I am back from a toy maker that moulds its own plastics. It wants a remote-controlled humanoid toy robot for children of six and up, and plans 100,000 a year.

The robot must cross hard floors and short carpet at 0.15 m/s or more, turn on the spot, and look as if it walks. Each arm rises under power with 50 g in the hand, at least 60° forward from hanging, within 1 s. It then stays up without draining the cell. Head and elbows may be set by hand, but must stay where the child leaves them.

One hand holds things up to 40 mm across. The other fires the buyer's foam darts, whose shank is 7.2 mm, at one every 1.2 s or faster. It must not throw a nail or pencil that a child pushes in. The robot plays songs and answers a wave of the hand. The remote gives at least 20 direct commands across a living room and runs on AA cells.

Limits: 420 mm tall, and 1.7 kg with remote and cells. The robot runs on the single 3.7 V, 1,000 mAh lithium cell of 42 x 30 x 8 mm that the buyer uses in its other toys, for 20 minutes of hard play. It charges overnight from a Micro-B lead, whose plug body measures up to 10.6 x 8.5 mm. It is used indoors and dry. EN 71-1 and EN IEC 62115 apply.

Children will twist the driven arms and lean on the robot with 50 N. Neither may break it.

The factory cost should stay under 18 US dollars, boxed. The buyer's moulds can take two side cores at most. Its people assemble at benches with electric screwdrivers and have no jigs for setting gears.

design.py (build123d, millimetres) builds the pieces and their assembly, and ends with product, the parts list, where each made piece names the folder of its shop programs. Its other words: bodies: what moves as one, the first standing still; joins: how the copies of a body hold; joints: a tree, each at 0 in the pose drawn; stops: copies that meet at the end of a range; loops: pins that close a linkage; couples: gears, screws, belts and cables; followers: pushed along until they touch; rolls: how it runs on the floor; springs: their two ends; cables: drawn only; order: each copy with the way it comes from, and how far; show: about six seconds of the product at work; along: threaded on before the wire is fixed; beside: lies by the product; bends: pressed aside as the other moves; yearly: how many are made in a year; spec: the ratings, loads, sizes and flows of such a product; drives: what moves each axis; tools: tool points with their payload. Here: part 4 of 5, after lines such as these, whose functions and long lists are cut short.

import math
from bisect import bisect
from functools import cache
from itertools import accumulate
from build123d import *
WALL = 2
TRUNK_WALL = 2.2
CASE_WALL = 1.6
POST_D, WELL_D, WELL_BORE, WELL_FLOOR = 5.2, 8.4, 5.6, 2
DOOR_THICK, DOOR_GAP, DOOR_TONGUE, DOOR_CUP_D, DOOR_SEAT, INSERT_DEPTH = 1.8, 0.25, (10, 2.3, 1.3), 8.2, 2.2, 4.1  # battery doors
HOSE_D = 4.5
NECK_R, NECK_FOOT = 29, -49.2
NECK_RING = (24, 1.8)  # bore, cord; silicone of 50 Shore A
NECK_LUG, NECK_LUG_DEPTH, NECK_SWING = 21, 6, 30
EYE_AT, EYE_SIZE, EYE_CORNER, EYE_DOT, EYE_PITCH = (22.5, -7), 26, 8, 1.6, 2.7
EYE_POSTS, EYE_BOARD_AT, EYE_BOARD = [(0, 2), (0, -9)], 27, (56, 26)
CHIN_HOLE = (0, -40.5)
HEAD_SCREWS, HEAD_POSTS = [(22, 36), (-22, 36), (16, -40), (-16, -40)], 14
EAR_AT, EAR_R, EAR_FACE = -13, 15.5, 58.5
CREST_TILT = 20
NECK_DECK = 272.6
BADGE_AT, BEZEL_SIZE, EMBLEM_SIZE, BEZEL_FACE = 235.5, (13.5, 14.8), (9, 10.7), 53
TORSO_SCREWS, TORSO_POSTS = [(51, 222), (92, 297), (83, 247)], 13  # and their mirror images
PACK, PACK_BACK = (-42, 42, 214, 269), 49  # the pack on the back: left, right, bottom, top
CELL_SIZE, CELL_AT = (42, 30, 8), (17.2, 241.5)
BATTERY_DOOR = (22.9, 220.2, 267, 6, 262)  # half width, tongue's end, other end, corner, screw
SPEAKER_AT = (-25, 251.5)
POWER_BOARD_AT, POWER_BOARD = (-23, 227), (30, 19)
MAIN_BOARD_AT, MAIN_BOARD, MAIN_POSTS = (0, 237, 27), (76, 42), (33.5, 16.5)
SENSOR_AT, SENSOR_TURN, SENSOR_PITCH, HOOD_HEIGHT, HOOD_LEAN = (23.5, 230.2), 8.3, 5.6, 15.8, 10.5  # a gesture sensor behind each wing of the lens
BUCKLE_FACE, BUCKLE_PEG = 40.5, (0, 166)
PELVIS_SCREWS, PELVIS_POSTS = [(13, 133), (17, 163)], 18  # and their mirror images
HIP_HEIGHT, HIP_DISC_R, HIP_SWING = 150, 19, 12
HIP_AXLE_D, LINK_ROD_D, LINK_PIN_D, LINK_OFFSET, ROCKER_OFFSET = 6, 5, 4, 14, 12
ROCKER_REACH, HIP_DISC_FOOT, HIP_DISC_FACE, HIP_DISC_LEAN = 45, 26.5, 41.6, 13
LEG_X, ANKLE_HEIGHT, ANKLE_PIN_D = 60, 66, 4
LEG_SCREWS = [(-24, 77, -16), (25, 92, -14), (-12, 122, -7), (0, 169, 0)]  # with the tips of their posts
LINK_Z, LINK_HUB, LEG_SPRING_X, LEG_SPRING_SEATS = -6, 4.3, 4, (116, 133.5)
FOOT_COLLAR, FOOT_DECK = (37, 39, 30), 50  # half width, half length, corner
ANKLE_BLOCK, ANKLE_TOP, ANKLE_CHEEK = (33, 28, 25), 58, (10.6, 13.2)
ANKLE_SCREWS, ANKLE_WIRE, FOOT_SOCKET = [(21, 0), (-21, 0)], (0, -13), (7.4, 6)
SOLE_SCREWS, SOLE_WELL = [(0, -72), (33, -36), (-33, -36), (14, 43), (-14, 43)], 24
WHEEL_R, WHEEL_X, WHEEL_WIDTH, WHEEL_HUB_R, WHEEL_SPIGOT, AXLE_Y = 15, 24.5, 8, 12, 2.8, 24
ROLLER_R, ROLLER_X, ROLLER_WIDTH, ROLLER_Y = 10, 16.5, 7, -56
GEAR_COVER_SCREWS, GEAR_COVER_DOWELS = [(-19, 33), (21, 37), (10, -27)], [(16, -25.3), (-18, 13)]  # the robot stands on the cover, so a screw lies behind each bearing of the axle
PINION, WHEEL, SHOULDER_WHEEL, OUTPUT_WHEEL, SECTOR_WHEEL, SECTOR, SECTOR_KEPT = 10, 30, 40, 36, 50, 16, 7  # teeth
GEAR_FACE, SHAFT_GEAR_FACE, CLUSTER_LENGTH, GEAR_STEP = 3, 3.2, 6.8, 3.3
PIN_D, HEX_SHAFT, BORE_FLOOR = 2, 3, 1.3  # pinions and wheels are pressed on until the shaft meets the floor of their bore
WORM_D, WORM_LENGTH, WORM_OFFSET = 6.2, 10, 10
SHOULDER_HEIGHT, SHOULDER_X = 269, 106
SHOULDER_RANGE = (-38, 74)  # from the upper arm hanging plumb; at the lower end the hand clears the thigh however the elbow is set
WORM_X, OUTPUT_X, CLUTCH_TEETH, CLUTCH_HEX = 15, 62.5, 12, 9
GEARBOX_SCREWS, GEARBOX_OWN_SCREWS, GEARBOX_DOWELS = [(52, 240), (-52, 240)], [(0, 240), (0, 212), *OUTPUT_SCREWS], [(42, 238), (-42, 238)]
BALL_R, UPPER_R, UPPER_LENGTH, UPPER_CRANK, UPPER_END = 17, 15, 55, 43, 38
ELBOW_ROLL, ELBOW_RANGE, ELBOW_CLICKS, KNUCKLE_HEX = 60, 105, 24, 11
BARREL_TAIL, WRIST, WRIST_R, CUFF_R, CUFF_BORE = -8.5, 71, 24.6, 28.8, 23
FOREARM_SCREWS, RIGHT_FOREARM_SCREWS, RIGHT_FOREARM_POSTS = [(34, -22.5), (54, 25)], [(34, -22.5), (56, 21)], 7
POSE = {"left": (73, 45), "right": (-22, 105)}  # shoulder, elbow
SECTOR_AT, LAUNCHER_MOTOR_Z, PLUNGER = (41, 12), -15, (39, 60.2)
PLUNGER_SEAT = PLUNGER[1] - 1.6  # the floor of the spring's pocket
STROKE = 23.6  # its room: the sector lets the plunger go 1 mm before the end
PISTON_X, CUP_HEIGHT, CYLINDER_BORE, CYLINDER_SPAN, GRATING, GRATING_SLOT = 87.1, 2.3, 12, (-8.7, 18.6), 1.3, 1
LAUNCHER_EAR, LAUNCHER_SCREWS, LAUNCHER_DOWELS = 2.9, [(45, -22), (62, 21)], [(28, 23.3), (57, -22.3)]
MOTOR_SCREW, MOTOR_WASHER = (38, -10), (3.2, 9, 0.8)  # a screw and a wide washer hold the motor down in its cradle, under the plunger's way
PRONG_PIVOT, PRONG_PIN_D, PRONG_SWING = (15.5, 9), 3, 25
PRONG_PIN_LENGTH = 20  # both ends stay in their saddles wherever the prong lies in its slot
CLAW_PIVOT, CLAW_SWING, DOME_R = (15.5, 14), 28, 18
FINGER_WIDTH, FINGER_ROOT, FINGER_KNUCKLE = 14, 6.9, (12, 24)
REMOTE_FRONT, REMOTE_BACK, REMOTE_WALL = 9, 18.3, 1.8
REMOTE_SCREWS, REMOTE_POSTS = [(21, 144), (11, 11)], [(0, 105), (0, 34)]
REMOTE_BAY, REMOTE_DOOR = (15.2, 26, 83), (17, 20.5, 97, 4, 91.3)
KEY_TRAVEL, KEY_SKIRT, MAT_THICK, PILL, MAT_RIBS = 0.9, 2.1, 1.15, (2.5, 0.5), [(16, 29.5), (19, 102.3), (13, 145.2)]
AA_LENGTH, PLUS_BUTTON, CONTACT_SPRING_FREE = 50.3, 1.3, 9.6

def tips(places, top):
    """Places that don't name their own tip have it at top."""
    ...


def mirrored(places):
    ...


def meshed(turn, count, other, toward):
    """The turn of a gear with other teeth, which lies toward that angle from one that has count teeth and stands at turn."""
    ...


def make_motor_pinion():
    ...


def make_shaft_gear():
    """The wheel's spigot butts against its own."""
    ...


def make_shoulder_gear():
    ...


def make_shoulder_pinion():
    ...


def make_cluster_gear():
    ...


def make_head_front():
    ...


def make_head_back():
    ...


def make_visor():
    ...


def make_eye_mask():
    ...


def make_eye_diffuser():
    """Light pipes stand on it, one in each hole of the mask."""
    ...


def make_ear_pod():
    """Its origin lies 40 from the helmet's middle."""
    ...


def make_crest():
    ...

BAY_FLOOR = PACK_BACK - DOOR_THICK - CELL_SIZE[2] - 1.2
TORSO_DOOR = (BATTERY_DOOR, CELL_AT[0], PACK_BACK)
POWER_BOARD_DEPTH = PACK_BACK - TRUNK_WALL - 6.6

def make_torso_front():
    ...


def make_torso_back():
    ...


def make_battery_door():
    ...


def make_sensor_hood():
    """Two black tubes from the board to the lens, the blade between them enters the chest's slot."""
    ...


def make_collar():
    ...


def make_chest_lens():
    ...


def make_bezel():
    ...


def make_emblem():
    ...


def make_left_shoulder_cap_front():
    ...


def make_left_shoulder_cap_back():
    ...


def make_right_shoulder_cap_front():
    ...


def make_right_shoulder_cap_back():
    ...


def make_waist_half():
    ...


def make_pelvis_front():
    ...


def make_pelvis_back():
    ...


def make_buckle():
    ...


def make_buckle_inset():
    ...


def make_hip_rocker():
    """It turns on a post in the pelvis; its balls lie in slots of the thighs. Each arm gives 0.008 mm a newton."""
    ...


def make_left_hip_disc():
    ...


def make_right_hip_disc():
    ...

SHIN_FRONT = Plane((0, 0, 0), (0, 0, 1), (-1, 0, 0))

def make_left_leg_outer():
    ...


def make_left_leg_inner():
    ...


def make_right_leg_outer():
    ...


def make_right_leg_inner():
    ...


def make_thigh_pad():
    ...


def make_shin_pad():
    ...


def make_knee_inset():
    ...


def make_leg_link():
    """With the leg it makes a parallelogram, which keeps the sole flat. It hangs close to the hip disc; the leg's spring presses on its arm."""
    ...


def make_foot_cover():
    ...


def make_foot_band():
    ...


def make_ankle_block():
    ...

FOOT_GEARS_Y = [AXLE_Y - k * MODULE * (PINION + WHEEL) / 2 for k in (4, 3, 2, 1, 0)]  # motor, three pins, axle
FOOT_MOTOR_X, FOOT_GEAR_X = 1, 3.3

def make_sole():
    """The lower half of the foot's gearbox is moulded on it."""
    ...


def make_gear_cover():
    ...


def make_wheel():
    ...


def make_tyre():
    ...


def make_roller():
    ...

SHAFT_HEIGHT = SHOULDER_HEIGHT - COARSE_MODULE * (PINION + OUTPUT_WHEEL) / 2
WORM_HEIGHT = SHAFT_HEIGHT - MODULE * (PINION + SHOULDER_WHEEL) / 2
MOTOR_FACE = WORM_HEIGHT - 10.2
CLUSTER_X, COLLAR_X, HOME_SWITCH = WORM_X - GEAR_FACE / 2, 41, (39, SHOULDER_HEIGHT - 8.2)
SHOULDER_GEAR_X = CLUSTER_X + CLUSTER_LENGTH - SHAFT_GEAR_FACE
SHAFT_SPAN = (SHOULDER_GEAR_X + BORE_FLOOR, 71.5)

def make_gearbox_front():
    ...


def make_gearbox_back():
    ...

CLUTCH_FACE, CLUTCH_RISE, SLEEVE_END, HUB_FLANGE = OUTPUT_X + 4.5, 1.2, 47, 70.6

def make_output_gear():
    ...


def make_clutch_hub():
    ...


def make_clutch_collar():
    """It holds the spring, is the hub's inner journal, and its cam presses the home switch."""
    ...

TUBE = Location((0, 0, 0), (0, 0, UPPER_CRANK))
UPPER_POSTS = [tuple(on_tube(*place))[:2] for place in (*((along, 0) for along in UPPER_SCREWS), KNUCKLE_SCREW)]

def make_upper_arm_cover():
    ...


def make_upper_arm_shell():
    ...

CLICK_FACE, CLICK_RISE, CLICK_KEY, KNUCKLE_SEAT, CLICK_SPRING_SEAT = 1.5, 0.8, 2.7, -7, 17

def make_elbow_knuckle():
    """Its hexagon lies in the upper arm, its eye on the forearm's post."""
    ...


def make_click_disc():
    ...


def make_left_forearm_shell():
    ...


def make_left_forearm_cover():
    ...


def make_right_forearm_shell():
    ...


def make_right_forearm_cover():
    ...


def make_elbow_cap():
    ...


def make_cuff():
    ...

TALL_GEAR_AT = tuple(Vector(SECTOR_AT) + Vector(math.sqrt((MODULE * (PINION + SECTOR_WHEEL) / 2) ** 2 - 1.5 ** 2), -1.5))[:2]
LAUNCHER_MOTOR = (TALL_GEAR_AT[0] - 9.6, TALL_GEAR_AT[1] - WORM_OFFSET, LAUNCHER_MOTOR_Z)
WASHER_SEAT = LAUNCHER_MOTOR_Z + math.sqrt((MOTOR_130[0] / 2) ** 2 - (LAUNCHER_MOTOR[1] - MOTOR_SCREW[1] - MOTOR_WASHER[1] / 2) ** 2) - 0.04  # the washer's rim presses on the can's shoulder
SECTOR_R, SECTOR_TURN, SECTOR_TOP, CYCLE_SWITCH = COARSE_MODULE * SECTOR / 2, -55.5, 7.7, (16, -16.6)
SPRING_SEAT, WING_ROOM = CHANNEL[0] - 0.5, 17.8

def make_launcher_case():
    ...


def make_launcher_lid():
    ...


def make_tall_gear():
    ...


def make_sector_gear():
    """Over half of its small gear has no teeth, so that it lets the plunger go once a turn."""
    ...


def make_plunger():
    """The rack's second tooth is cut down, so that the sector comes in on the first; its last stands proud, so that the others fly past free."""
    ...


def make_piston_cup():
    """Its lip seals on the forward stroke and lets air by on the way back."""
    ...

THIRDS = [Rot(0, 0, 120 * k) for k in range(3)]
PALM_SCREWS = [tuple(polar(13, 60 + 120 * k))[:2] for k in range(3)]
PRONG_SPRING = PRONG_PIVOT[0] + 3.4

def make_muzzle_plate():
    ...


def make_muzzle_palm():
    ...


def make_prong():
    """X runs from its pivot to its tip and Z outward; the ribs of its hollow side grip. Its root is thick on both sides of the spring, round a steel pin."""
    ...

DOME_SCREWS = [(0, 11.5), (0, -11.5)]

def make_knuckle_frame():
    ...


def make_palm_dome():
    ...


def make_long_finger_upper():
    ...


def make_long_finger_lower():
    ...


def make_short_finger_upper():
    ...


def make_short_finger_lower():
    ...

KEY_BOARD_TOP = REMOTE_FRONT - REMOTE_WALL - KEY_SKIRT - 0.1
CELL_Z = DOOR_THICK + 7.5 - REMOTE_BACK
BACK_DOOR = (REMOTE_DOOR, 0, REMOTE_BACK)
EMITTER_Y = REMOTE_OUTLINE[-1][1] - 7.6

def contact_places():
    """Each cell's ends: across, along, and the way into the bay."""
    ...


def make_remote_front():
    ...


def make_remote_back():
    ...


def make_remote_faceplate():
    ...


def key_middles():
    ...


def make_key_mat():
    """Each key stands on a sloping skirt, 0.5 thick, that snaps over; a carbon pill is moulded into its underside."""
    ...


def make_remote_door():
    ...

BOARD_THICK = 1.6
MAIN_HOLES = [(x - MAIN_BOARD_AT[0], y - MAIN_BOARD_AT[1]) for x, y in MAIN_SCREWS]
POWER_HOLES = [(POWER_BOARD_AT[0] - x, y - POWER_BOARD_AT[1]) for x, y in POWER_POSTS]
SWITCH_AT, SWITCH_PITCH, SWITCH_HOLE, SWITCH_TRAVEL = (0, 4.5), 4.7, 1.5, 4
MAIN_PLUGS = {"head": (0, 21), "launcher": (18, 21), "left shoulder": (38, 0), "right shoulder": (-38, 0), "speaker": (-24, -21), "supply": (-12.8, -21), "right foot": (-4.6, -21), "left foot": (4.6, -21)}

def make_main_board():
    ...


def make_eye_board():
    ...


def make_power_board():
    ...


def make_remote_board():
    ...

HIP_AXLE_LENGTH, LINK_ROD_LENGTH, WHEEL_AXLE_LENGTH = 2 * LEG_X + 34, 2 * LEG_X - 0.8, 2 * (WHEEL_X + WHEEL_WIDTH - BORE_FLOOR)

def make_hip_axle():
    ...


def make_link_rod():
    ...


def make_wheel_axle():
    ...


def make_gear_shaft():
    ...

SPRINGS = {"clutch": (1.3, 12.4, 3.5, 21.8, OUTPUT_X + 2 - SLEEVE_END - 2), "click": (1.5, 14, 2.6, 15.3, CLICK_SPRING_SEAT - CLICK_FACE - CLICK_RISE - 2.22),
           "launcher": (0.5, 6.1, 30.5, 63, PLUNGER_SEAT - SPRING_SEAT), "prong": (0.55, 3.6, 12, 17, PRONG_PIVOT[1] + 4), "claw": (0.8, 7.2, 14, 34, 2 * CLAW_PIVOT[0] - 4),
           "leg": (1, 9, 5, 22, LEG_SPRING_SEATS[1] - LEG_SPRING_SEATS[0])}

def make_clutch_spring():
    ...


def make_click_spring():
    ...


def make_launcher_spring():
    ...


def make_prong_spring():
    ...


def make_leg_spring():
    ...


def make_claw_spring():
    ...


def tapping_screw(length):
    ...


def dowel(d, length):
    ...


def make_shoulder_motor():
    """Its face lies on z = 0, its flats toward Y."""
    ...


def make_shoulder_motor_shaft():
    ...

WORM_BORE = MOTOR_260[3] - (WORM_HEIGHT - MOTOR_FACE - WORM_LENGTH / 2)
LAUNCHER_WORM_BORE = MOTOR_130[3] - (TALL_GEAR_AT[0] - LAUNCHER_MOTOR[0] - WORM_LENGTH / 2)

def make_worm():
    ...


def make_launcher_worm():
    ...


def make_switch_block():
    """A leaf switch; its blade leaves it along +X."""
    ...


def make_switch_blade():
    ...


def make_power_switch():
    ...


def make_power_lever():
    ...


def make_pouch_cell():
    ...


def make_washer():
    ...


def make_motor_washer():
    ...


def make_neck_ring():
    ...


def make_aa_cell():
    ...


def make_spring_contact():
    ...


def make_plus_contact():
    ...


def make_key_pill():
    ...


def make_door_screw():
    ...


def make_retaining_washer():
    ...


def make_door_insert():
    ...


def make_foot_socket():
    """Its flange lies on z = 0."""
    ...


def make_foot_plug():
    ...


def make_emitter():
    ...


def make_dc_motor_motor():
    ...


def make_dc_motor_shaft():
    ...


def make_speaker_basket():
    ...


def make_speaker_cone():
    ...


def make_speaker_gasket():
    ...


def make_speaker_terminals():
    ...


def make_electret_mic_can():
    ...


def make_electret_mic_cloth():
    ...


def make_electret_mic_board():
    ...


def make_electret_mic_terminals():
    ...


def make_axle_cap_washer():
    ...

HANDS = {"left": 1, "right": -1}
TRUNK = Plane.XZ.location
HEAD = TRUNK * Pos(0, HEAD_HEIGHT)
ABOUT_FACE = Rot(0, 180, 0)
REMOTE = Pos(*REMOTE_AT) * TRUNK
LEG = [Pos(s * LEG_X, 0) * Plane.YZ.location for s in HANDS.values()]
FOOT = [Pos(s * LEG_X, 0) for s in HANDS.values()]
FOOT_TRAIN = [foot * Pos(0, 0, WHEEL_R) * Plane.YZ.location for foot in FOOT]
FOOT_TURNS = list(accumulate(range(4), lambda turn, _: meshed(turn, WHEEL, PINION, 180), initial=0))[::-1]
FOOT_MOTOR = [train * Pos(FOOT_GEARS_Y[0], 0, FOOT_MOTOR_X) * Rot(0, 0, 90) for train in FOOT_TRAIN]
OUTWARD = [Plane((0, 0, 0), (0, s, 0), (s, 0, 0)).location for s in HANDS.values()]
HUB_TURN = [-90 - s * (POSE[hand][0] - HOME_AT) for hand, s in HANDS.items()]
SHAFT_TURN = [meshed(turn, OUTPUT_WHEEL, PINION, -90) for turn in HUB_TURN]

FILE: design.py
CLUSTER_TURN = [meshed(turn, SHOULDER_WHEEL, PINION, -90) for turn in SHAFT_TURN]
CLUTCH = [out * Pos(0, SHOULDER_HEIGHT) * Rot(0, 0, turn) for out, turn in zip(OUTWARD, HUB_TURN)]
SHAFT = [out * Pos(0, SHAFT_HEIGHT) * Rot(0, 0, turn) for out, turn in zip(OUTWARD, SHAFT_TURN)]
CLUSTER = [out * Pos(0, WORM_HEIGHT) * Rot(0, 0, turn) for out, turn in zip(OUTWARD, CLUSTER_TURN)]
SHOULDER_MOTOR = [Pos(s * WORM_X, -WORM_OFFSET, MOTOR_FACE) * Rot(0, 0, 90) for s in HANDS.values()]
SHOULDER_WORM = [motor * Pos(0, 0, WORM_HEIGHT - MOTOR_FACE - WORM_LENGTH / 2) * Rot(0, 0, s * WHEEL * turn) for motor, turn, s in zip(SHOULDER_MOTOR, CLUSTER_TURN, HANDS.values())]
HOME = [TRUNK * Pos(s * HOME_SWITCH[0], HOME_SWITCH[1]) * Rot(0, 90 - 90 * s, 0) for s in HANDS.values()]
UPPER = [Pos(s * SHOULDER_X, 0, SHOULDER_HEIGHT) * Rot(-POSE[hand][0], 0, 0) * Plane((0, 0, 0), (s, 0, 0), (0, s, 0)).location for hand, s in HANDS.items()]
KNUCKLE = [upper * TUBE * Pos(UPPER_LENGTH, 0) * Rot(-s * ELBOW_ROLL, 0, 0) for upper, s in zip(UPPER, HANDS.values())]
FOREARM = [knuckle * Rot(0, 0, POSE[hand][1]) for knuckle, hand in zip(KNUCKLE, HANDS)]
WRISTS = [forearm * Pos(WRIST, 0) * Plane.YZ.location for forearm in FOREARM]
LAUNCHER = FOREARM[0]
LAUNCHER_DRIVE = LAUNCHER * Pos(*LAUNCHER_MOTOR) * Plane.YZ.location
PRONG = [WRISTS[0] * third * Plane((PRONG_PIVOT[0], 0, PRONG_PIVOT[1]), (0, 0, 1), (1, 0, 0)).location for third in THIRDS]
JAW = [WRISTS[1] * Rot(0, 0, turn) * Pos(CLAW_PIVOT[0], 0, CLAW_PIVOT[1]) * Plane.XZ.location for turn in (0, 180)]
ROCKER = TRUNK * Pos(0, HIP_HEIGHT, ROCKER_OFFSET)
POWER = TRUNK * Pos(*POWER_BOARD_AT, BOARD_THICK - POWER_BOARD_DEPTH) * ABOUT_FACE
MAIN = TRUNK * Pos(*MAIN_BOARD_AT)
SPEAKER = TRUNK * Pos(*SPEAKER_AT, TRUNK_WALL + 1 - PACK_BACK) * ABOUT_FACE
MICROPHONE = HEAD * Pos(*CHIN_HOLE, 25.3) * Rot(0, 0, 180)
AXLE_ENDS = [out * Pos(0, HIP_HEIGHT, LEG_X - 2.85) for out in OUTWARD]
CREST = HEAD * Rot(CREST_TILT - 90, 0, 0)
HOODS = [TRUNK * Pos(s * SENSOR_AT[0], SENSOR_AT[1], MAIN_BOARD_AT[2] + BOARD_THICK) * Rot(0, 0, 90 - s * (90 - SENSOR_TURN)) for s in HANDS.values()]
DOORS = [frame * Pos(x, 0, DOOR_THICK - back) * ABOUT_FACE for frame, (_, x, back) in ((TRUNK, TORSO_DOOR), (REMOTE, BACK_DOOR))]
DOOR_SCREWS = [place * Pos(0, door[4], DOOR_THICK) for place, door in zip(DOORS, (BATTERY_DOOR, REMOTE_DOOR))]
FOOT_PLUGS = [foot * Pos(*ANKLE_WIRE, ANKLE_TOP) for foot in FOOT]
CONTACTS = [REMOTE * Plane((x, y, CELL_Z), (-way, 0, 0), (0, way, 0)).location for x, y, way in contact_places()]


def sunk(frame, places, z, way):
    """Screws whose heads bear at z, and whose tips point along way x Z."""
    return [frame * Pos(x, y, z + tip) * Rot(90 + 90 * way, 0, 0) for x, y, tip in tips(places, 0)]


def leg_screws(out):
    """The frame of the right leg has X forward."""
    way = out.x_axis.direction.Y
    return sunk(out * Pos(0, 0, LEG_X), [(way * x, y, tip) for x, y, tip in LEG_SCREWS], WELL_FLOOR, -1)


if __name__ == "__main__":
    screw8, screw10, screw14 = (tapping_screw(length) for length in (8, 10, 14))
    ear, hood, waist, thigh_pad, shin_pad, knee = make_ear_pod(), make_sensor_hood(), make_waist_half(), make_thigh_pad(), make_shin_pad(), make_knee_inset()
    link, ankle, cover, band, sole, gear_cover = make_leg_link(), make_ankle_block(), make_foot_cover(), make_foot_band(), make_sole(), make_gear_cover()
    wheel, tyre, roller, axle, cluster, pinion, shaft_gear = make_wheel(), make_tyre(), make_roller(), make_wheel_axle(), make_cluster_gear(), make_motor_pinion(), make_shaft_gear()
    small_motor, small_shaft, large_motor, large_shaft, worm = make_dc_motor_motor(), make_dc_motor_shaft(), make_shoulder_motor(), make_shoulder_motor_shaft(), make_worm()
    shaft, shoulder_pinion, output_gear, hub, collar, clutch_spring = make_gear_shaft(), make_shoulder_pinion(), make_output_gear(), make_clutch_hub(), make_clutch_collar(), make_clutch_spring()
    arm_shell, arm_cover, knuckle, click_disc, click_spring = make_upper_arm_shell(), make_upper_arm_cover(), make_elbow_knuckle(), make_click_disc(), make_click_spring()
    elbow_cap, cuff, prong, prong_spring, switch, blade = make_elbow_cap(), make_cuff(), make_prong(), make_prong_spring(), make_switch_block(), make_switch_blade()
    cell, spring_contact, plus_contact, cap_washer, pill = make_aa_cell(), make_spring_contact(), make_plus_contact(), make_axle_cap_washer(), make_key_pill()
    door_screw, retainer, insert, foot_socket, foot_plug = make_door_screw(), make_retaining_washer(), make_door_insert(), make_foot_socket(), make_foot_plug()
    shoulder_gear, leg_spring = make_shoulder_gear(), make_leg_spring()
    assembly = Compound(children=[
        TRUNK * make_torso_back(),  # Torso back-1
        TRUNK * make_torso_front(),  # Torso front-1
        *[place * screw8 for place in sunk(TRUNK, mirrored(TORSO_SCREWS), TORSO_POSTS - WELL_FLOOR, 1)],  # Torso screw
        TRUNK * make_collar(),  # Collar-1
        TRUNK * make_chest_lens(),  # Chest lens-1
        TRUNK * make_bezel(),  # Bezel-1
        TRUNK * Pos(0, BADGE_AT, BEZEL_FACE - 1.5) * make_emblem(),  # Emblem-1
        TRUNK * make_left_shoulder_cap_front(),  # Left shoulder cap front-1
        TRUNK * make_left_shoulder_cap_back(),  # Left shoulder cap back-1
        TRUNK * make_right_shoulder_cap_front(),  # Right shoulder cap front-1
        TRUNK * make_right_shoulder_cap_back(),  # Right shoulder cap back-1
        TRUNK * Pos(*CELL_AT, -BAY_FLOOR - 0.1) * ABOUT_FACE * make_pouch_cell(),  # Pouch cell-1
        DOORS[0] * make_battery_door(),  # Battery door-1
        *[place * Pos(0, 0, -DOOR_SEAT) * door_screw for place in DOOR_SCREWS],  # Door screw
        *[place * Pos(0, 0, -INSERT_DEPTH) * retainer for place in DOOR_SCREWS],  # Retaining washer
        *[place * Pos(0, 0, -INSERT_DEPTH) * insert for place in DOOR_SCREWS],  # Door insert
        SPEAKER * make_speaker_basket(),  # Speaker basket-1
        SPEAKER * make_speaker_cone(),  # Speaker cone-1
        SPEAKER * make_speaker_gasket(),  # Speaker gasket-1
        SPEAKER * make_speaker_terminals(),  # Speaker terminals-1
        POWER * make_power_board(),  # Power board-1
        POWER * Pos(*SWITCH_AT, BOARD_THICK) * make_power_switch(),  # Power switch-1
        POWER * Pos(*SWITCH_AT, BOARD_THICK) * make_power_lever(),  # Power lever-1
        *[place * screw8 for place in sunk(POWER, POWER_HOLES, 0, 1)],  # Power board screw
        MAIN * make_main_board(),  # Main board-1
        *[place * screw8 for place in sunk(MAIN, MAIN_HOLES, 0, 1)],  # Main board screw
        *[place * hood for place in HOODS],  # Sensor hood
        HEAD * make_head_front(),  # Head front-1
        HEAD * make_head_back(),  # Head back-1
        *[place * screw8 for place in sunk(HEAD, HEAD_SCREWS, HEAD_POSTS - WELL_FLOOR, 1)],  # Head screw
        HEAD * make_visor(),  # Visor-1
        HEAD * make_eye_mask(),  # Eye mask-1
        HEAD * make_eye_diffuser(),  # Eye diffuser-1
        HEAD * Pos(0, EYE_AT[1], EYE_BOARD_AT) * make_eye_board(),  # Eye board-1
        *[place * screw8 for place in sunk(HEAD, EYE_POSTS, EYE_BOARD_AT, 1)],  # Eye board screw
        MICROPHONE * make_electret_mic_can(),  # Microphone can-1
        MICROPHONE * make_electret_mic_cloth(),  # Microphone cloth-1
        MICROPHONE * make_electret_mic_board(),  # Microphone board-1
        MICROPHONE * make_electret_mic_terminals(),  # Microphone terminals-1
        CREST * make_crest(),  # Crest-1
        *[HEAD * turn * Pos(40, EAR_AT) * Rot(0, 90, 0) * ear for turn in (Rot(), ABOUT_FACE)],  # Ear pod
        Pos(0, 0, NECK_DECK + 0.62) * make_neck_ring(),  # Neck ring-1
        *[TRUNK * turn * waist for turn in (Rot(), ABOUT_FACE)],  # Waist half
        TRUNK * make_pelvis_front(),  # Pelvis front-1
        TRUNK * make_pelvis_back(),  # Pelvis back-1
        *[place * screw8 for place in sunk(TRUNK, mirrored(PELVIS_SCREWS), PELVIS_POSTS - WELL_FLOOR, 1)],  # Pelvis screw
        TRUNK * make_buckle(),  # Buckle-1
        TRUNK * Pos(0, 0, BUCKLE_FACE - 0.5) * make_buckle_inset(),  # Buckle inset-1
        ROCKER * make_hip_rocker(),  # Hip rocker-1
        ROCKER * Pos(0, 0, -2.3) * make_washer(),  # Rocker washer-1
        sunk(ROCKER, [(0, 0)], -2.3, 1)[0] * screw8,  # Rocker screw-1
        Pos(0, 0, HIP_HEIGHT) * Plane.YZ.location * make_left_hip_disc(),  # Left hip disc-1
        Pos(0, 0, HIP_HEIGHT) * Plane.YZ.location * make_right_hip_disc(),  # Right hip disc-1
        Pos(-HIP_AXLE_LENGTH / 2, 0, HIP_HEIGHT) * Plane.YZ.location * make_hip_axle(),  # Hip axle-1
        Pos(-LINK_ROD_LENGTH / 2, LINK_OFFSET, HIP_HEIGHT) * Plane.YZ.location * make_link_rod(),  # Link rod-1
        *[place * cap_washer for place in AXLE_ENDS],  # Axle cap washer
        LEG[0] * make_left_leg_inner(),  # Left leg inner-1
        LEG[0] * make_left_leg_outer(),  # Left leg outer-1
        LEG[1] * make_right_leg_inner(),  # Right leg inner-1
        LEG[1] * make_right_leg_outer(),  # Right leg outer-1
        *[place * screw8 for out in OUTWARD for place in leg_screws(out)],  # Leg screw
        *[out * Pos(0, 0, LEG_X) * thigh_pad for out in OUTWARD],  # Thigh pad
        *[out * Pos(0, 0, LEG_X) * shin_pad for out in OUTWARD],  # Shin pad
        *[leg * SHIN_FRONT.location * knee for leg in LEG],  # Knee inset
        *[leg * Pos(LINK_OFFSET, ANKLE_HEIGHT, s * LINK_Z) * link for leg, s in zip(LEG, HANDS.values())],  # Leg link
        *[leg * Pos(LEG_SPRING_X, LEG_SPRING_SEATS[0], s * LINK_Z) * Rot(-90, 0, 0) * leg_spring for leg, s in zip(LEG, HANDS.values())],  # Leg spring
        *[leg * Pos(0, ANKLE_HEIGHT, -30) * dowel(ANKLE_PIN_D, 60) for leg in LEG],  # Ankle pin
        *[leg * Pos(LINK_OFFSET, ANKLE_HEIGHT, -13) * dowel(LINK_PIN_D, 26) for leg in LEG],  # Link pin
        *[foot * ankle for foot in FOOT],  # Ankle block
        *[place * foot_socket for place in FOOT_PLUGS],  # Foot socket
        *[place * foot_plug for place in FOOT_PLUGS],  # Foot plug
        *[place * screw8 for foot in FOOT for place in sunk(foot, ANKLE_SCREWS, FOOT_DECK - WALL, 1)],  # Ankle screw
        *[foot * cover for foot in FOOT],  # Foot cover
        *[foot * band for foot in FOOT],  # Foot band
        *[foot * sole for foot in FOOT],  # Sole
        *[place * screw8 for foot in FOOT for place in sunk(foot, SOLE_SCREWS, SOLE_WELL - WELL_FLOOR, 1)],  # Sole screw
        *[foot * Pos(0, 0, WHEEL_R) * gear_cover for foot in FOOT],  # Gear cover
        *[place * screw8 for foot in FOOT for place in sunk(foot, GEAR_COVER_SCREWS, WHEEL_R + CASE_WALL, -1)],  # Gear cover screw
        *[place * small_motor for place in (*FOOT_MOTOR, LAUNCHER_DRIVE * Rot(0, 0, 90))],  # Small motor
        *[place * small_shaft for place in (*FOOT_MOTOR, LAUNCHER_DRIVE)],  # Small motor shaft
        *[train * Pos(FOOT_GEARS_Y[0], 0, FOOT_GEAR_X) * Rot(0, 0, FOOT_TURNS[0]) * pinion for train in FOOT_TRAIN],  # Motor pinion
        *[train * Pos(FOOT_GEARS_Y[k + 1], 0, FOOT_GEAR_X + k * GEAR_STEP) * Rot(0, 0, FOOT_TURNS[k + 1]) * cluster for train in FOOT_TRAIN for k in range(3)],  # Cluster gear
        *[train * Pos(y, 0) * dowel(PIN_D, 20) for train in FOOT_TRAIN for y in FOOT_GEARS_Y[1:4]],  # Gear pin
        *[train * Pos(AXLE_Y, 0, FOOT_GEAR_X + 3 * GEAR_STEP) * shaft_gear for train in FOOT_TRAIN],  # Shaft gear
        *[train * Pos(AXLE_Y, 0, -WHEEL_AXLE_LENGTH / 2) * axle for train in FOOT_TRAIN],  # Wheel axle
        *[train * Pos(AXLE_Y, 0) * Rot(turn, 0, 0) * Pos(0, 0, WHEEL_X) * wheel for train in FOOT_TRAIN for turn in (0, 180)],  # Wheel
        *[train * Pos(AXLE_Y, 0, x) * tyre for train in FOOT_TRAIN for x in (WHEEL_X, -WHEEL_X - WHEEL_WIDTH)],  # Tyre
        *[leg * Pos(ROLLER_Y, ROLLER_R, -26) * dowel(PIN_D, 52) for leg in LEG],  # Roller pin
        *[leg * Pos(ROLLER_Y, ROLLER_R, x) * roller for leg in LEG for x in (ROLLER_X, -ROLLER_X - ROLLER_WIDTH)],  # Roller
        TRUNK * make_gearbox_front(),  # Gearbox front-1
        TRUNK * make_gearbox_back(),  # Gearbox back-1
        *[place * screw8 for place in sunk(TRUNK, GEARBOX_OWN_SCREWS, -CASE_WALL, 1)],  # Gearbox screw
        *[place * screw10 for place in sunk(TRUNK, GEARBOX_SCREWS, -CASE_WALL - WELL_FLOOR, 1)],  # Gearbox mounting screw
        *[place * large_motor for place in SHOULDER_MOTOR],  # Shoulder motor
        *[place * large_shaft for place in SHOULDER_MOTOR],  # Shoulder motor shaft
        *[place * worm for place in SHOULDER_WORM],  # Worm
        LAUNCHER_DRIVE * Pos(0, 0, TALL_GEAR_AT[0] - LAUNCHER_MOTOR[0] - WORM_LENGTH / 2) * make_launcher_worm(),  # Launcher worm-1
        *[place * Pos(0, 0, CLUSTER_X) * cluster for place in CLUSTER],  # Cluster gear
        *[place * dowel(PIN_D, 16) for place in (*(c * Pos(0, 0, 8) for c in CLUSTER), LAUNCHER * Pos(*SECTOR_AT, -5))],  # Short gear pin
        *[place * Pos(0, 0, SHAFT_SPAN[0]) * shaft for place in SHAFT],  # Gear shaft
        *[place * Pos(0, 0, SHOULDER_GEAR_X) * shoulder_gear for place in SHAFT],  # Shoulder gear
        *[place * Pos(0, 0, OUTPUT_X - 1) * shoulder_pinion for place in SHAFT],  # Shoulder pinion
        *[place * output_gear for place in CLUTCH],  # Output gear
        *[place * hub for place in CLUTCH],  # Clutch hub
        *[place * collar for place in CLUTCH],  # Clutch collar
        *[place * Pos(0, 0, SLEEVE_END + 2) * clutch_spring for place in CLUTCH],  # Clutch spring
        *[sunk(place, [(0, 0)], SLEEVE_END - 2, 1)[0] * screw8 for place in CLUTCH],  # Clutch screw
        *[place * switch for place in (*HOME, LAUNCHER * Pos(*CYCLE_SWITCH))],  # Leaf switch
        *[place * blade for place in (HOME[0], HOME[1] * Rot(0, 0, -6), LAUNCHER * Pos(*CYCLE_SWITCH))],  # Switch blade
        *[place * arm_shell for place in UPPER],  # Upper arm shell
        *[place * arm_cover for place in UPPER],  # Upper arm cover
        *[place * screw8 for upper in UPPER for place in sunk(upper, UPPER_POSTS, WELL_FLOOR, -1)],  # Upper arm screw
        *[place * knuckle for place in KNUCKLE],  # Elbow knuckle
        *[place * click_disc for place in FOREARM],  # Click disc

        *[place * Pos(0, 0, CLICK_SPRING_SEAT - SPRINGS["click"][4]) * click_spring for place in FOREARM],  # Click spring
        *[sunk(place, [(0, 0)], 1.2 - WELL_FLOOR, 1)[0] * screw10 for place in FOREARM],  # Elbow screw
        *[place * Plane((0, 0, 0), (0, 0, 1), (-1, 0, 0)).location * elbow_cap for place in FOREARM],  # Elbow cap
        *[place * cuff for place in WRISTS],  # Cuff
        FOREARM[0] * make_left_forearm_shell(),  # Left forearm shell-1
        FOREARM[0] * make_left_forearm_cover(),  # Left forearm cover-1
        *[place * screw14 for place in sunk(LAUNCHER, FOREARM_SCREWS, -LAUNCHER_EAR - WELL_FLOOR, 1)],  # Left forearm screw
        FOREARM[1] * make_right_forearm_shell(),  # Right forearm shell-1
        FOREARM[1] * make_right_forearm_cover(),  # Right forearm cover-1
        *[place * screw8 for place in sunk(FOREARM[1], RIGHT_FOREARM_SCREWS, RIGHT_FOREARM_POSTS - WELL_FLOOR, 1)],  # Right forearm screw
        LAUNCHER * make_launcher_case(),  # Launcher case-1
        LAUNCHER * make_launcher_lid(),  # Launcher lid-1
        *[place * screw8 for place in sunk(LAUNCHER, LAUNCHER_SCREWS, CASE_WALL, -1)],  # Launcher screw
        LAUNCHER * Pos(*MOTOR_SCREW, WASHER_SEAT) * make_motor_washer(),  # Motor washer-1
        sunk(LAUNCHER, [MOTOR_SCREW], WASHER_SEAT + MOTOR_WASHER[2], -1)[0] * screw8,  # Motor screw-1
        LAUNCHER * Pos(*TALL_GEAR_AT) * Rot(0, 0, -90) * make_tall_gear(),  # Tall gear-1
        LAUNCHER * Pos(*TALL_GEAR_AT, -19) * dowel(PIN_D, 30),  # Tall gear pin-1
        LAUNCHER * Pos(*SECTOR_AT) * make_sector_gear(),  # Sector gear-1
        LAUNCHER * make_plunger(),  # Plunger-1
        LAUNCHER * Pos(PISTON_X, 0) * Plane.YZ.location * make_piston_cup(),  # Piston cup-1
        LAUNCHER * Pos(SPRING_SEAT, 0) * Plane.YZ.location * make_launcher_spring(),  # Launcher spring-1
        WRISTS[0] * make_muzzle_plate(),  # Muzzle plate-1
        WRISTS[0] * make_muzzle_palm(),  # Muzzle palm-1
        *[place * screw8 for place in sunk(WRISTS[0], PALM_SCREWS, -2, 1)],  # Palm screw
        *[place * prong for place in PRONG],  # Prong
        *[place * Pos(0, -PRONG_PIN_LENGTH / 2) * Rot(-90, 0, 0) * dowel(PRONG_PIN_D, PRONG_PIN_LENGTH) for place in PRONG],  # Prong pin
        *[WRISTS[0] * third * Pos(PRONG_SPRING, 0) * prong_spring for third in THIRDS],  # Prong spring
        WRISTS[1] * make_knuckle_frame(),  # Knuckle frame-1
        WRISTS[1] * make_palm_dome(),  # Palm dome-1
        *[place * screw8 for place in sunk(WRISTS[1], DOME_SCREWS, -2, 1)],  # Dome screw
        JAW[0] * make_long_finger_upper(),  # Long finger upper-1
        JAW[0] * make_long_finger_lower(),  # Long finger lower-1
        JAW[1] * make_short_finger_upper(),  # Short finger upper-1
        JAW[1] * make_short_finger_lower(),  # Short finger lower-1
        *[jaw * Pos(0, 0, -11) * dowel(3, 22) for jaw in JAW],  # Claw pin
        *[jaw * Pos(*FINGER_KNUCKLE, -8) * dowel(PIN_D, 16) for jaw in JAW],  # Finger pin
        JAW[0] * Pos(-2, -10) * Rot(0, -90, 0) * make_claw_spring(),  # Claw spring-1
        REMOTE * make_remote_front(),  # Remote front-1
        REMOTE * make_remote_back(),  # Remote back-1
        *[place * screw8 for place in sunk(REMOTE, mirrored(REMOTE_SCREWS), -1 - WELL_FLOOR, 1)],  # Remote screw
        REMOTE * Pos(0, 0, REMOTE_FRONT - 0.5) * make_remote_faceplate(),  # Remote faceplate-1
        REMOTE * Pos(0, 0, KEY_BOARD_TOP) * make_key_mat(),  # Key mat-1
        *[REMOTE * Pos(x, y, KEY_BOARD_TOP + KEY_TRAVEL) * pill for x, y in key_middles()],  # Key pill
        REMOTE * Pos(0, 0, KEY_BOARD_TOP - BOARD_THICK) * make_remote_board(),  # Remote board-1
        REMOTE * Pos(0, EMITTER_Y) * Rot(-90, 0, 0) * make_emitter(),  # Emitter-1
        *[CONTACTS[k] * spring_contact for k in (0, 3)],  # Spring contact
        *[CONTACTS[k] * plus_contact for k in (1, 2)],  # Plus contact
        *[CONTACTS[k] * Pos(0, 0, PLUS_BUTTON + AA_LENGTH) * ABOUT_FACE * cell for k in (1, 2)],  # AA cell
        DOORS[1] * make_remote_door(),  # Remote door-1
    ])


# ---------------------------------------------------------------- product

WHITE, BLUE, GREY, SILVER, BLACK, NATURAL = "#f2f2f4 plastic", "#1c46a8 plastic", "#66666a plastic", "#b4b4ba plastic", "#141416 plastic", "#ece8da plastic"
MADE = [("ABS", WHITE, "Torso back, Torso front, Bezel, Battery door, Head front, Head back, Pelvis front, Pelvis back, Left leg inner, Left leg outer, Right leg inner, Right leg outer, "
                       "Foot cover, Sole, Upper arm shell, Upper arm cover, Left forearm shell, Left forearm cover, Right forearm shell, Right forearm cover, Knuckle frame, Remote front, Remote back, Remote door"),
        ("ABS", BLUE, "Collar, Left shoulder cap front, Left shoulder cap back, Right shoulder cap front, Right shoulder cap back, Crest, Ear pod, Buckle inset, Thigh pad, Shin pad, Foot band, Elbow cap, Muzzle palm, Prong, "
                      "Long finger upper, Long finger lower, Short finger upper, Short finger lower"),
        ("ABS", GREY, "Waist half, Buckle, Remote faceplate"),
        ("ABS", SILVER, "Left hip disc, Right hip disc, Knee inset, Ankle block, Palm dome"),
        ("ABS", BLACK, "Cuff, Muzzle plate, Gear cover, Gearbox front, Gearbox back, Launcher case, Launcher lid, Sensor hood"),
        ("PA6-GF30", BLACK, "Hip rocker"),
        ("PC", "#101012 plastic", "Visor"), ("PC", "#0a58c0 plastic", "Eye mask"), ("PC", "#9af2ff plastic", "Eye diffuser"), ("PC", "#7cc4f0 plastic", "Chest lens"), ("PC", "#2088d8 plastic", "Emblem"),
        ("acetal (POM)", NATURAL, "Leg link, Wheel, Roller, Motor pinion, Cluster gear, Shaft gear, Shoulder gear, Shoulder pinion, Output gear, Clutch hub, Clutch collar, Elbow knuckle, Click disc, Tall gear, Sector gear, Plunger"),
        ("TPE", "black rubber", "Tyre"), ("silicone", "#2880c8 rubber", "Key mat"), ("rubber NBR", "black rubber", "Piston cup"),
        ("steel C45", "nickel", "Hip axle, Link rod, Wheel axle, Gear shaft"),
        ("spring steel", "steel", "Clutch spring, Click spring, Launcher spring, Prong spring, Claw spring, Leg spring"),
        ("FR4", "green", "Main board, Eye board, Power board, Remote board")]
STANDARD = {"TAPPING 2.6x10": "Gearbox mounting screw, Elbow screw", "TAPPING 2.6x14": "Left forearm screw",
            "TAPPING 2.6x8": "Torso screw, Main board screw, Power board screw, Head screw, Eye board screw, Pelvis screw, Rocker screw, Leg screw, Ankle screw, Sole screw, Gear cover screw, Gearbox screw, Clutch screw, "
                             "Upper arm screw, Right forearm screw, Launcher screw, Motor screw, Palm screw, Dome screw, Remote screw",
            "ISO7045 M2.5x6": "Door screw", "INSERT M2.5x4": "Door insert",
            "ISO2338 4x60": "Ankle pin", "ISO2338 2x52": "Roller pin", "ISO2338 2x30": "Tall gear pin", "ISO2338 2x20": "Gear pin",
            "ISO2338 2x16": "Short gear pin, Finger pin", "ISO7089 M3": "Rocker washer", f"ORING {NECK_RING[0]}x{NECK_RING[1]}": "Neck ring", "CELL AA": "AA cell"}
SMALL_MOTOR, LARGE_MOTOR = "small brushed DC motor 130, 3.7 V, 13000 rpm, knurled shaft", "small brushed DC motor 260, 3.7 V, 10000 rpm, knurled shaft"
LEAF_SWITCH, POWER_SWITCH = "leaf switch, normally open, 12 V 0.1 A", "slide switch SPDT SS-12D10, 12.7 x 6.9, 3 A"
LOUDSPEAKER, CAPSULE, AXLE_CAP = "small loudspeaker 28 x 5, 8 ohm, 0.5 W", "electret microphone capsule 4 x 1.5, solder pads, -42 dB", "push-on fixing washer for a 6 mm axle, spring steel"
UNITS = {"Small motor": (SMALL_MOTOR, "steel", "zinc steel", 16.6), "Small motor shaft": (SMALL_MOTOR, "steel", "steel", 0.27),
         "Shoulder motor": (LARGE_MOTOR, "steel", "zinc steel", 27.3), "Shoulder motor shaft": (LARGE_MOTOR, "steel", "steel", 0.7),
         "Worm": (f"worm, module 0.5, one start, 6 x 10, blind bore 1.95 x {WORM_BORE:.1f}", "PA6", NATURAL, 0.2),
         "Launcher worm": (f"worm, module 0.5, one start, 6 x 10, blind bore 1.95 x {LAUNCHER_WORM_BORE:.1f}", "PA6", BLACK, 0.2),
         "Leaf switch": (LEAF_SWITCH, "PA6", BLACK, 0.3), "Switch blade": (LEAF_SWITCH, "phosphor bronze", "brass", 0.05),
         "Power switch": (POWER_SWITCH, "steel", "zinc steel", 1.2), "Power lever": (POWER_SWITCH, "acetal (POM)", BLACK, 0.1),
         "Speaker basket": (LOUDSPEAKER, "zinc steel", "zinc steel", 5.2), "Speaker cone": (LOUDSPEAKER, "paper or polyester film", "black", 0.16),
         "Speaker gasket": (LOUDSPEAKER, "grey board", "grey", 0.08), "Speaker terminals": (LOUDSPEAKER, "epoxy board with solder pads", "green", 0.03),
         "Microphone can": (CAPSULE, "aluminium", "aluminium", 0.03), "Microphone cloth": (CAPSULE, "polyester cloth", "black", 0.0003),
         "Microphone board": (CAPSULE, "glass epoxy board", "green", 0.015), "Microphone terminals": (CAPSULE, "tinned copper", "tin", 0.002),
         "Pouch cell": ("lithium polymer pouch cell 803040, 3.7 V, 1000 mAh, 10 A, with protection board and thermistor", "foil pouch, lithium polymer", "silver foil", 21),
         "Axle cap washer": (AXLE_CAP, "spring steel", "zinc steel", 0.25), "Emitter": ("infrared LED 5 mm, 940 nm, 0.05 W", "epoxy", "clear", 0.3),
         "Motor washer": ("large washer ISO 7093 M3, 9 x 0.8", "steel", "zinc steel", 0.35),
         "Prong pin": (f"grooved pin {PRONG_PIN_D} x {PRONG_PIN_LENGTH}, ISO 8740", "steel", "zinc steel", 1.11),
         "Link pin": ("grooved pin 4 x 26, ISO 8740", "steel", "zinc steel", 2.56), "Claw pin": ("grooved pin 3 x 22, ISO 8740", "steel", "zinc steel", 1.22),  # their grooves bite into the plastic
         "Key pill": ("conductive pill 2.5 x 0.5, carbon-filled silicone, 100 ohm", "silicone", "black rubber", 0.003), "Retaining washer": ("retaining washer M2.5, 6 x 0.5, nylon", "PA6", NATURAL, 0.013),
         "Foot socket": ("flanged socket for JST PH, 2 poles, 2 A", "PA6", NATURAL, 0.35), "Foot plug": ("plug JST PHR-2, 2 A", "PA6", NATURAL, 0.15),
         "Spring contact": (f"AA battery contact with conical spring, {CONTACT_SPRING_FREE} high when free, 1.5 N/mm", "spring steel", "nickel", 0.6), "Plus contact": ("AA battery contact with button", "steel", "nickel", 0.4)}
PIECES = {**{name: {"folder": name.lower().replace(" ", "_"), "material": material, "finish": finish} for material, finish, names in MADE for name in names.split(", ")},
          **{name: {"bought": part} for part, names in STANDARD.items() for name in names.split(", ")},
          **{name: dict(zip(("bought", "material", "finish", "grams"), unit)) for name, unit in UNITS.items()}}
PIECES["Switch blade"]["flexible"] = PIECES["Speaker cone"]["flexible"] = PIECES["Spring contact"]["flexible"] = True
PIECES["Neck ring"]["material"] = "silicone"


def spot(frame, *point):
    return [round(v, 3) for v in (frame * Pos(*point)).position]


def aim(frame, *way):
    return [round(v, 5) for v in (frame * Pos(*way)).position - frame.position]


def copies(name, first=1, count=1):
    return [f"{name}-{first + k}" for k in range(count)]


def one(k, names):
    """Copy k of each."""
    return [f"{name}-{k}" for name in names.split(", ")]


def hinge(name, on, moves, frame, at=(0, 0, 0), axis=(0, 0, 1), **more):
    return {"name": name, "type": "hinge", "on": on, "moves": moves, "at": spot(frame, *at), "axis": aim(frame, *axis), **more}


def slide(name, on, moves, frame, at, axis, **more):
    return {**hinge(name, on, moves, frame, at, axis, **more), "type": "slide"}


def spring(copy, frame, start, end):
    return {"copy": copy, "from": [start[0], spot(frame, *start[1:])], "to": [end[0], spot(frame, *end[1:])]}


WORLD = Location()
SIDES = [(k, k + 1, hand, s) for k, (hand, s) in enumerate(HANDS.items())]
SPEAKER_PARTS, MICROPHONE_PARTS = one(1, "Speaker basket, Speaker cone, Speaker gasket, Speaker terminals"), one(1, "Microphone can, Microphone cloth, Microphone board, Microphone terminals")
PILLS = copies("Key pill", 1, len(key_middles()))
BODIES = {"trunk": ["Torso back-1"], "power lever": ["Power lever-1"], "rocker": ["Hip rocker-1"],
          "head": [*one(1, "Head front, Head back, Visor, Eye mask, Eye diffuser, Eye board, Crest, Neck ring"), *MICROPHONE_PARTS, *copies("Head screw", 1, 4), *copies("Eye board screw", 1, 2), *copies("Ear pod", 1, 2)],
          "sector": ["Sector gear-1"], "tall gear": ["Tall gear-1"], "launcher rotor": ["Small motor shaft-3", "Launcher worm-1"], "plunger": ["Plunger-1", "Piston cup-1"],
          **{f"prong {n}": one(n, "Prong, Prong pin") for n in (1, 2, 3)},
          "long jaw": one(1, "Long finger upper, Long finger lower, Finger pin"), "short jaw": [*one(1, "Short finger upper, Short finger lower"), "Finger pin-2"]}
JOINTS = [hinge("neck", "trunk", "head", HEAD, (0, NECK_FOOT, 0), (0, 1, 0), range=[-NECK_SWING, NECK_SWING], holds_by=["Neck ring-1", "Torso back-1"]),
          slide("power", "trunk", "power lever", POWER, (*SWITCH_AT, 8), (-1, 0, 0), range=[0, SWITCH_TRAVEL], holds_by=["Power lever-1", "Power switch-1"]),
          hinge("hip rocker", "trunk", "rocker", ROCKER, range=[-4, 4])]
STOPS = [{"joint": "neck", "at": way * NECK_SWING, "between": ["Head back-1", "Torso back-1"]} for way in (1, -1)]
STOPS += [{"joint": "power", "at": at, "between": ["Power lever-1", "Power switch-1"]} for at in (0, SWITCH_TRAVEL)]
JOINS = [[f"{a}-1", f"{b}-1", "glue"] for a, b in (("Collar", "Torso front"), ("Chest lens", "Torso front"), ("Bezel", "Torso front"), ("Emblem", "Bezel"), ("Speaker gasket", "Torso back"), ("Visor", "Head front"),
                                                  ("Eye mask", "Visor"), ("Eye diffuser", "Eye mask"), ("Microphone can", "Head front"), ("Crest", "Head front"), ("Buckle", "Pelvis front"), ("Buckle inset", "Buckle"),
                                                  ("Left hip disc", "Pelvis back"), ("Right hip disc", "Pelvis back"), ("Remote faceplate", "Remote front"))]
JOINS += [["Power switch-1", "Power board-1", "solder"], ["Launcher worm-1", "Small motor shaft-3", "press"], ["Piston cup-1", "Plunger-1", "snap"],
          ["Door insert-1", "Torso back-1", "press"], ["Door insert-2", "Remote back-1", "press"], *([*one(n, "Prong pin, Prong"), "press"] for n in (1, 2, 3)),
          *([pill, "Key mat-1", "overmould"] for pill in PILLS),
          *([f"Finger pin-{n}", f"{jaw} finger {half_}-1", "glue"] for n, jaw in ((1, "Long"), (2, "Short")) for half_ in ("upper", "lower"))]
LOOPS, COUPLES, FOLLOWERS, SPRUNG, DRIVES = [], [], [], [], []
for k, n, hand, s in SIDES:
    side, (lift, bend) = hand.capitalize(), POSE[hand]
    inner, outer, shell, lid = one(1, f"{side} leg inner, {side} leg outer, {side} forearm shell, {side} forearm cover")
    gears = copies("Cluster gear", 3 * k + 1, 3)
    # The output gear turns on its hub while the clutch slips
    BODIES |= {f"{hand} upper arm": [*one(n, "Upper arm shell, Upper arm cover, Elbow knuckle, Clutch hub, Output gear, Clutch collar, Clutch spring, Clutch screw"), *copies("Upper arm screw", 3 * k + 1, 3)],
               f"{hand} gear shaft": one(n, "Gear shaft, Shoulder pinion, Shoulder gear"), f"{hand} worm wheel": [f"Cluster gear-{n + 6}"], f"{hand} shoulder rotor": one(n, "Shoulder motor shaft, Worm"),
               f"{hand} forearm": [shell, lid, *one(n, "Click spring, Elbow screw, Elbow cap, Cuff"), *copies(f"{side} forearm screw", 1, 2)], f"{hand} click disc": [f"Click disc-{n}"],
               f"{hand} leg": [inner, outer, *one(n, "Thigh pad, Shin pad, Knee inset, Ankle pin, Leg spring"), *copies("Leg screw", 4 * k + 1, 4)], f"{hand} link": [f"Leg link-{n}"],
               f"{hand} foot": [*one(n, "Sole, Foot cover, Foot band, Ankle block, Foot socket, Foot plug, Link pin, Gear cover, Small motor, Roller pin"), *copies("Gear pin", 3 * k + 1, 3),
                                *copies("Ankle screw", 2 * k + 1, 2), *copies("Gear cover screw", 3 * k + 1, 3), *copies("Sole screw", 5 * k + 1, 5)],
               f"{hand} axle": [*one(n, "Wheel axle, Shaft gear"), *copies("Wheel", 2 * k + 1, 2), *copies("Tyre", 2 * k + 1, 2)], f"{hand} foot rotor": one(n, "Small motor shaft, Motor pinion"),
               **{f"{hand} foot gear {j + 1}": [gear] for j, gear in enumerate(gears)}, **{f"{hand} roller {j}": [f"Roller-{2 * k + j}"] for j in (1, 2)}}
    stages = [(f"{hand} foot rotor", f"Motor pinion-{n}"), *((f"{hand} foot gear {j + 1}", gear) for j, gear in enumerate(gears)), (f"{hand} wheels", f"Shaft gear-{n}")]
    JOINTS += [hinge(f"{hand} shoulder", "trunk", f"{hand} upper arm", WORLD, (s * SHOULDER_X, 0, SHOULDER_HEIGHT), (-1, 0, 0), range=[end - lift for end in SHOULDER_RANGE]),
               hinge(f"{hand} gear shaft", "trunk", f"{hand} gear shaft", WORLD, (s * OUTPUT_X, 0, SHAFT_HEIGHT), (-1, 0, 0)),
               hinge(f"{hand} worm wheel", "trunk", f"{hand} worm wheel", WORLD, (s * WORM_X, 0, WORM_HEIGHT), (-1, 0, 0)),
               hinge(f"{hand} shoulder rotor", "trunk", f"{hand} shoulder rotor", SHOULDER_MOTOR[k]),
               hinge(f"{hand} elbow", f"{hand} upper arm", f"{hand} forearm", KNUCKLE[k], range=[-bend, ELBOW_RANGE - bend], holds_by=one(n, "Click disc, Elbow knuckle")),
               slide(f"{hand} click", f"{hand} forearm", f"{hand} click disc", FOREARM[k], (0, 0, 4), (0, 0, 1), range=[0, CLICK_RISE + 0.1]),
               hinge(f"{hand} hip", "trunk", f"{hand} leg", LEG[k], (0, HIP_HEIGHT, -12), range=[-HIP_SWING, HIP_SWING], holds_by="load"),
               hinge(f"{hand} ankle", f"{hand} leg", f"{hand} foot", LEG[k], (0, ANKLE_HEIGHT, 0), range=[-HIP_SWING, HIP_SWING]),
               hinge(f"{hand} link", "trunk", f"{hand} link", LEG[k], (LINK_OFFSET, HIP_HEIGHT, s * LINK_Z), range=[-HIP_SWING, HIP_SWING]),
               hinge(f"{hand} wheels", f"{hand} foot", f"{hand} axle", FOOT_TRAIN[k], (AXLE_Y, 0, 0)),
               *(hinge(name, f"{hand} foot", name, FOOT_TRAIN[k], (y, 0, FOOT_GEAR_X + 3)) for (name, _), y in zip(stages[:4], FOOT_GEARS_Y)),
               *(hinge(f"{hand} roller {j}", f"{hand} foot", f"{hand} roller {j}", LEG[k], (ROLLER_Y, ROLLER_R, way * (ROLLER_X + ROLLER_WIDTH / 2))) for j, way in ((1, 1), (2, -1)))]
    STOPS += [{"joint": f"{hand} elbow", "at": -bend, "between": one(n, "Elbow cap, Upper arm shell")}, {"joint": f"{hand} elbow", "at": ELBOW_RANGE - bend, "between": [shell, f"Upper arm {'shell' if s > 0 else 'cover'}-{n}"]},
              *({"joint": f"{hand} hip", "at": way * HIP_SWING, "between": [inner, "Link rod-1"]} for way in (1, -1))]
    LOOPS += [{"between": [f"{hand} link", f"{hand} foot"], "at": spot(LEG[k], LINK_OFFSET, ANKLE_HEIGHT, s * LINK_Z), "axis": [1, 0, 0]},
              {"between": [f"{hand} leg", "rocker"], "type": "slot", "at": spot(ROCKER, s * ROCKER_REACH, 0, 0), "axis": [1, 0, 0], "along": [s * ROCKER_OFFSET / ROCKER_REACH, 1, 0]}]
    COUPLES += [{"follows": f"{hand} gear shaft", "drive": f"{hand} shoulder", "ratio": -OUTPUT_WHEEL / PINION, "between": one(n, "Shoulder pinion, Output gear")},
                {"follows": f"{hand} worm wheel", "drive": f"{hand} gear shaft", "ratio": -SHOULDER_WHEEL / PINION, "between": [f"Cluster gear-{n + 6}", f"Shoulder gear-{n}"]},
                {"follows": f"{hand} shoulder rotor", "drive": f"{hand} worm wheel", "ratio": -WHEEL, "between": [f"Worm-{n}", f"Cluster gear-{n + 6}"]},
                *({"follows": fast, "drive": slow, "ratio": -WHEEL / PINION, "between": [small, large]} for (fast, small), (slow, large) in list(zip(stages, stages[1:]))[::-1])]
    FOLLOWERS += [{"joint": f"{hand} click", "between": one(n, "Click disc, Elbow knuckle"), "toward": -1}]
    SPRUNG += [spring(f"Clutch spring-{n}", CLUTCH[k], (f"{hand} upper arm", 0, 0, SLEEVE_END + 2), (f"{hand} upper arm", 0, 0, OUTPUT_X + 2)),
               spring(f"Click spring-{n}", FOREARM[k], (f"{hand} click disc", 0, 0, CLICK_SPRING_SEAT - SPRINGS["click"][4]), (f"{hand} forearm", 0, 0, CLICK_SPRING_SEAT)),
               spring(f"Leg spring-{n}", LEG[k], *((f"{hand} {part}", LEG_SPRING_X, y, s * LINK_Z) for part, y in zip(("leg", "link"), LEG_SPRING_SEATS)))]
    JOINS += [*([piece, f"{to}", "glue"] for piece, to in (*((f"{side} shoulder cap {face}-1", f"Torso {face}-1") for face in ("front", "back")), (f"Sensor hood-{n}", "Main board-1"), (f"Foot socket-{n}", f"Ankle block-{n}"),
                                                          (f"Ear pod-{n}", "Head front-1"), (f"Thigh pad-{n}", outer), (f"Shin pad-{n}", outer), (f"Knee inset-{n}", outer),
                                                          (f"Foot band-{n}", f"Foot cover-{n}"))),
              [f"Cuff-{n}", lid, "snap"], *([f"Elbow cap-{n}", other, "snap"] for other in (shell, lid)),
              *([*one(n, pair), "press"] for pair in ("Motor pinion, Small motor shaft", "Worm, Shoulder motor shaft", "Shaft gear, Wheel axle", "Shoulder pinion, Gear shaft", "Shoulder gear, Gear shaft", "Link pin, Ankle block",
                                                       "Foot plug, Foot socket")),
              [f"Claw pin-{n}", "Knuckle frame-1", "press"],
              [f"Axle cap washer-{n}", "Hip axle-1", "press"],  # it is pushed on, and its teeth bite into the axle
              *([f"Wheel-{2 * k + j}", other, "press"] for j in (1, 2) for other in (f"Wheel axle-{n}", f"Tyre-{2 * k + j}"))]
    # 260 motor: 1.6 mN m at 8100 rpm, through 432 : 1 at 31 %; the clutch slips from 0.41 N m. 130 motor: 0.7 mN m at 10000 rpm, through 81 : 1 at 70 %. Peaks are at the drivers' limit of 1 A.
    # An arm with its payload asks 0.16 N m, and its greased journals 0.03 more.
    DRIVES += [{"joint": f"{hand} shoulder", "by": one(n, "Shoulder motor, Shoulder motor shaft"), "rated": 0.21, "peak": 0.41, "speed": 112},
               {"joint": f"{hand} wheels", "by": one(n, "Small motor, Small motor shaft"), "rated": 0.04, "peak": 0.14, "speed": 740}]

BODIES["left forearm"] += [*one(1, "Launcher case, Launcher lid, Motor washer, Motor screw, Tall gear pin, Launcher spring, Muzzle plate, Muzzle palm"), *one(3, "Small motor, Short gear pin, Leaf switch, Switch blade"),
                           *copies("Launcher screw", 1, 2), *copies("Palm screw", 1, 3), *copies("Prong spring", 1, 3)]
BODIES["right forearm"] += [*one(1, "Knuckle frame, Palm dome, Claw spring"), *copies("Dome screw", 1, 2), *copies("Claw pin", 1, 2)]
JOINTS += [hinge("launcher", "left forearm", "sector", LAUNCHER, (*SECTOR_AT, 0), (0, 0, -1)),
           hinge("tall gear", "left forearm", "tall gear", LAUNCHER, (*TALL_GEAR_AT, 0), (0, 0, -1)), hinge("launcher rotor", "left forearm", "launcher rotor", LAUNCHER_DRIVE),
           slide("plunger", "left forearm", "plunger", LAUNCHER, (PLUNGER[1], 0, 0), (-1, 0, 0), range=[0, STROKE]),
           *(hinge(f"prong {n}", "left forearm", f"prong {n}", frame, axis=(0, -1, 0), range=[0, PRONG_SWING]) for n, frame in enumerate(PRONG, 1)),
           *(hinge(name, "right forearm", name, frame, axis=(0, 0, -1), range=[0, CLAW_SWING]) for name, frame in zip(("long jaw", "short jaw"), JAW))]
STOPS += [*({"joint": "plunger", "at": at, "between": ["Plunger-1", "Launcher case-1"]} for at in (0, STROKE)),
          *({"joint": f"prong {n}", "at": at, "between": [f"Prong-{n}", other]} for n in (1, 2, 3) for at, other in ((0, "Muzzle palm-1"), (PRONG_SWING, "Muzzle plate-1"))),
          *({"joint": f"{jaw} jaw", "at": at, "between": [f"{jaw.capitalize()} finger upper-1", "Knuckle frame-1"]} for jaw in ("long", "short") for at in (0, CLAW_SWING))]
COUPLES += [{"follows": "tall gear", "drive": "launcher", "ratio": -SECTOR_WHEEL / PINION, "between": ["Tall gear-1", "Sector gear-1"]},
            {"follows": "launcher rotor", "drive": "tall gear", "ratio": WHEEL, "between": ["Launcher worm-1", "Tall gear-1"]}]
FOLLOWERS += [{"joint": "plunger", "between": ["Plunger-1", "Sector gear-1"], "toward": -1}]
SPRUNG += [spring("Launcher spring-1", LAUNCHER, ("left forearm", SPRING_SEAT, 0, 0), ("plunger", PLUNGER_SEAT, 0, 0)),
           *(spring(f"Prong spring-{n}", WRISTS[0] * third, ("left forearm", PRONG_SPRING, 0, 0), (f"prong {n}", PRONG_SPRING, 0, SPRINGS["prong"][4])) for n, third in enumerate(THIRDS, 1)),
           spring("Claw spring-1", JAW[0], ("long jaw", -2, -10, 0), ("short jaw", -2 - SPRINGS["claw"][4], -10, 0))]
# 130 motor through 150 : 1 at 43 %; the drawn spring, 5 N, and the cup ask 0.036 N m. The cycle switch opens as the plunger is let go, and the bridge brakes the motor
# within the sector's 200 degrees without teeth, so the launcher is loaded uncocked. The foam darts are left out
DRIVES += [{"joint": "launcher", "by": one(3, "Small motor, Small motor shaft"), "rated": 0.045, "peak": 0.16, "speed": 400}]


def lead(d, *stretches, finish="red plastic", start=None, end=None):
    """A cable through (body, frame, points...); it leaves along start and arrives along end, each in its frame."""
    marks = [(name, Vector(spot(frame, *point))) for name, frame, *points in stretches for point in points]
    runs = [(b - a).normalized() for (_, a), (_, b) in zip(marks, marks[1:])]
    ways = [aim(stretches[0][1], *start) if start else runs[0], *(a + b for a, b in zip(runs, runs[1:])), aim(stretches[-1][1], *end) if end else runs[-1]]
    return {"d": d, "finish": finish, "through": [[name, [round(v, 2) for v in at], [round(v, 3) for v in Vector(way).normalized()]] for (name, at), way in zip(marks, ways)]}


def loom(d, pitch, stretches, tails, start, end, twist=0):
    """Cores that leave their pins a pitch apart, run side by side, and part for their own last stretches. twist: the degrees through which they turn on the way."""
    first = stretches[0][1]
    marks, sides = [(name, Vector(spot(frame, *point))) for name, frame, *points in stretches for point in points], [Vector(aim(first, *pitch))]
    for (_, before), (_, after) in zip(marks, marks[2:] + marks[-1:]):
        way = (after - before).normalized()
        sides.append((sides[-1] - way * sides[-1].dot(way)).normalized().rotate(Axis((0, 0, 0), way), twist / (len(marks) - 1)) * d)
    return [lead(d, *((name, WORLD, tuple(at + side * (k - (len(tails) - 1) / 2))) for (name, at), side in zip(marks, sides)), tail, finish=f"{colour} plastic", start=aim(first, *start), end=end)
            for k, (tail, colour) in enumerate(zip(tails, ("red", "black", "white", "yellow", "green", "blue")))]


def pins(name, frame, middle, pitch, count=2, by=()):
    """A row of terminals; by: points that their cores pass side by side."""
    steps = [Vector(pitch) * (k - (count - 1) / 2) for k in range(count)]
    return [(name, frame, *(tuple(Vector(at) + step / Vector(pitch).length) for at in by), tuple(Vector(middle) + step)) for step in steps]


def plug(name, dx=0, dy=0):
    """The mouth of a socket on the main board."""
    return MAIN_BOARD_AT[0] + MAIN_PLUGS[name][0] + dx, MAIN_BOARD_AT[1] + MAIN_PLUGS[name][1] + dy, MAIN_BOARD_AT[2] + 4


def mouth(name, frame, at, way, height=7):
    """Where a hose enters its socket."""
    return name, frame, tuple(Vector(at) + Vector(way) * (height - 3)), tuple(Vector(at) + Vector(way) * (height + 2))


def hose(start, *stretches):
    *between, (name, frame, *points) = stretches
    return lead(HOSE_D, start, *between, (name, frame, *points[::-1]), finish="black rubber")
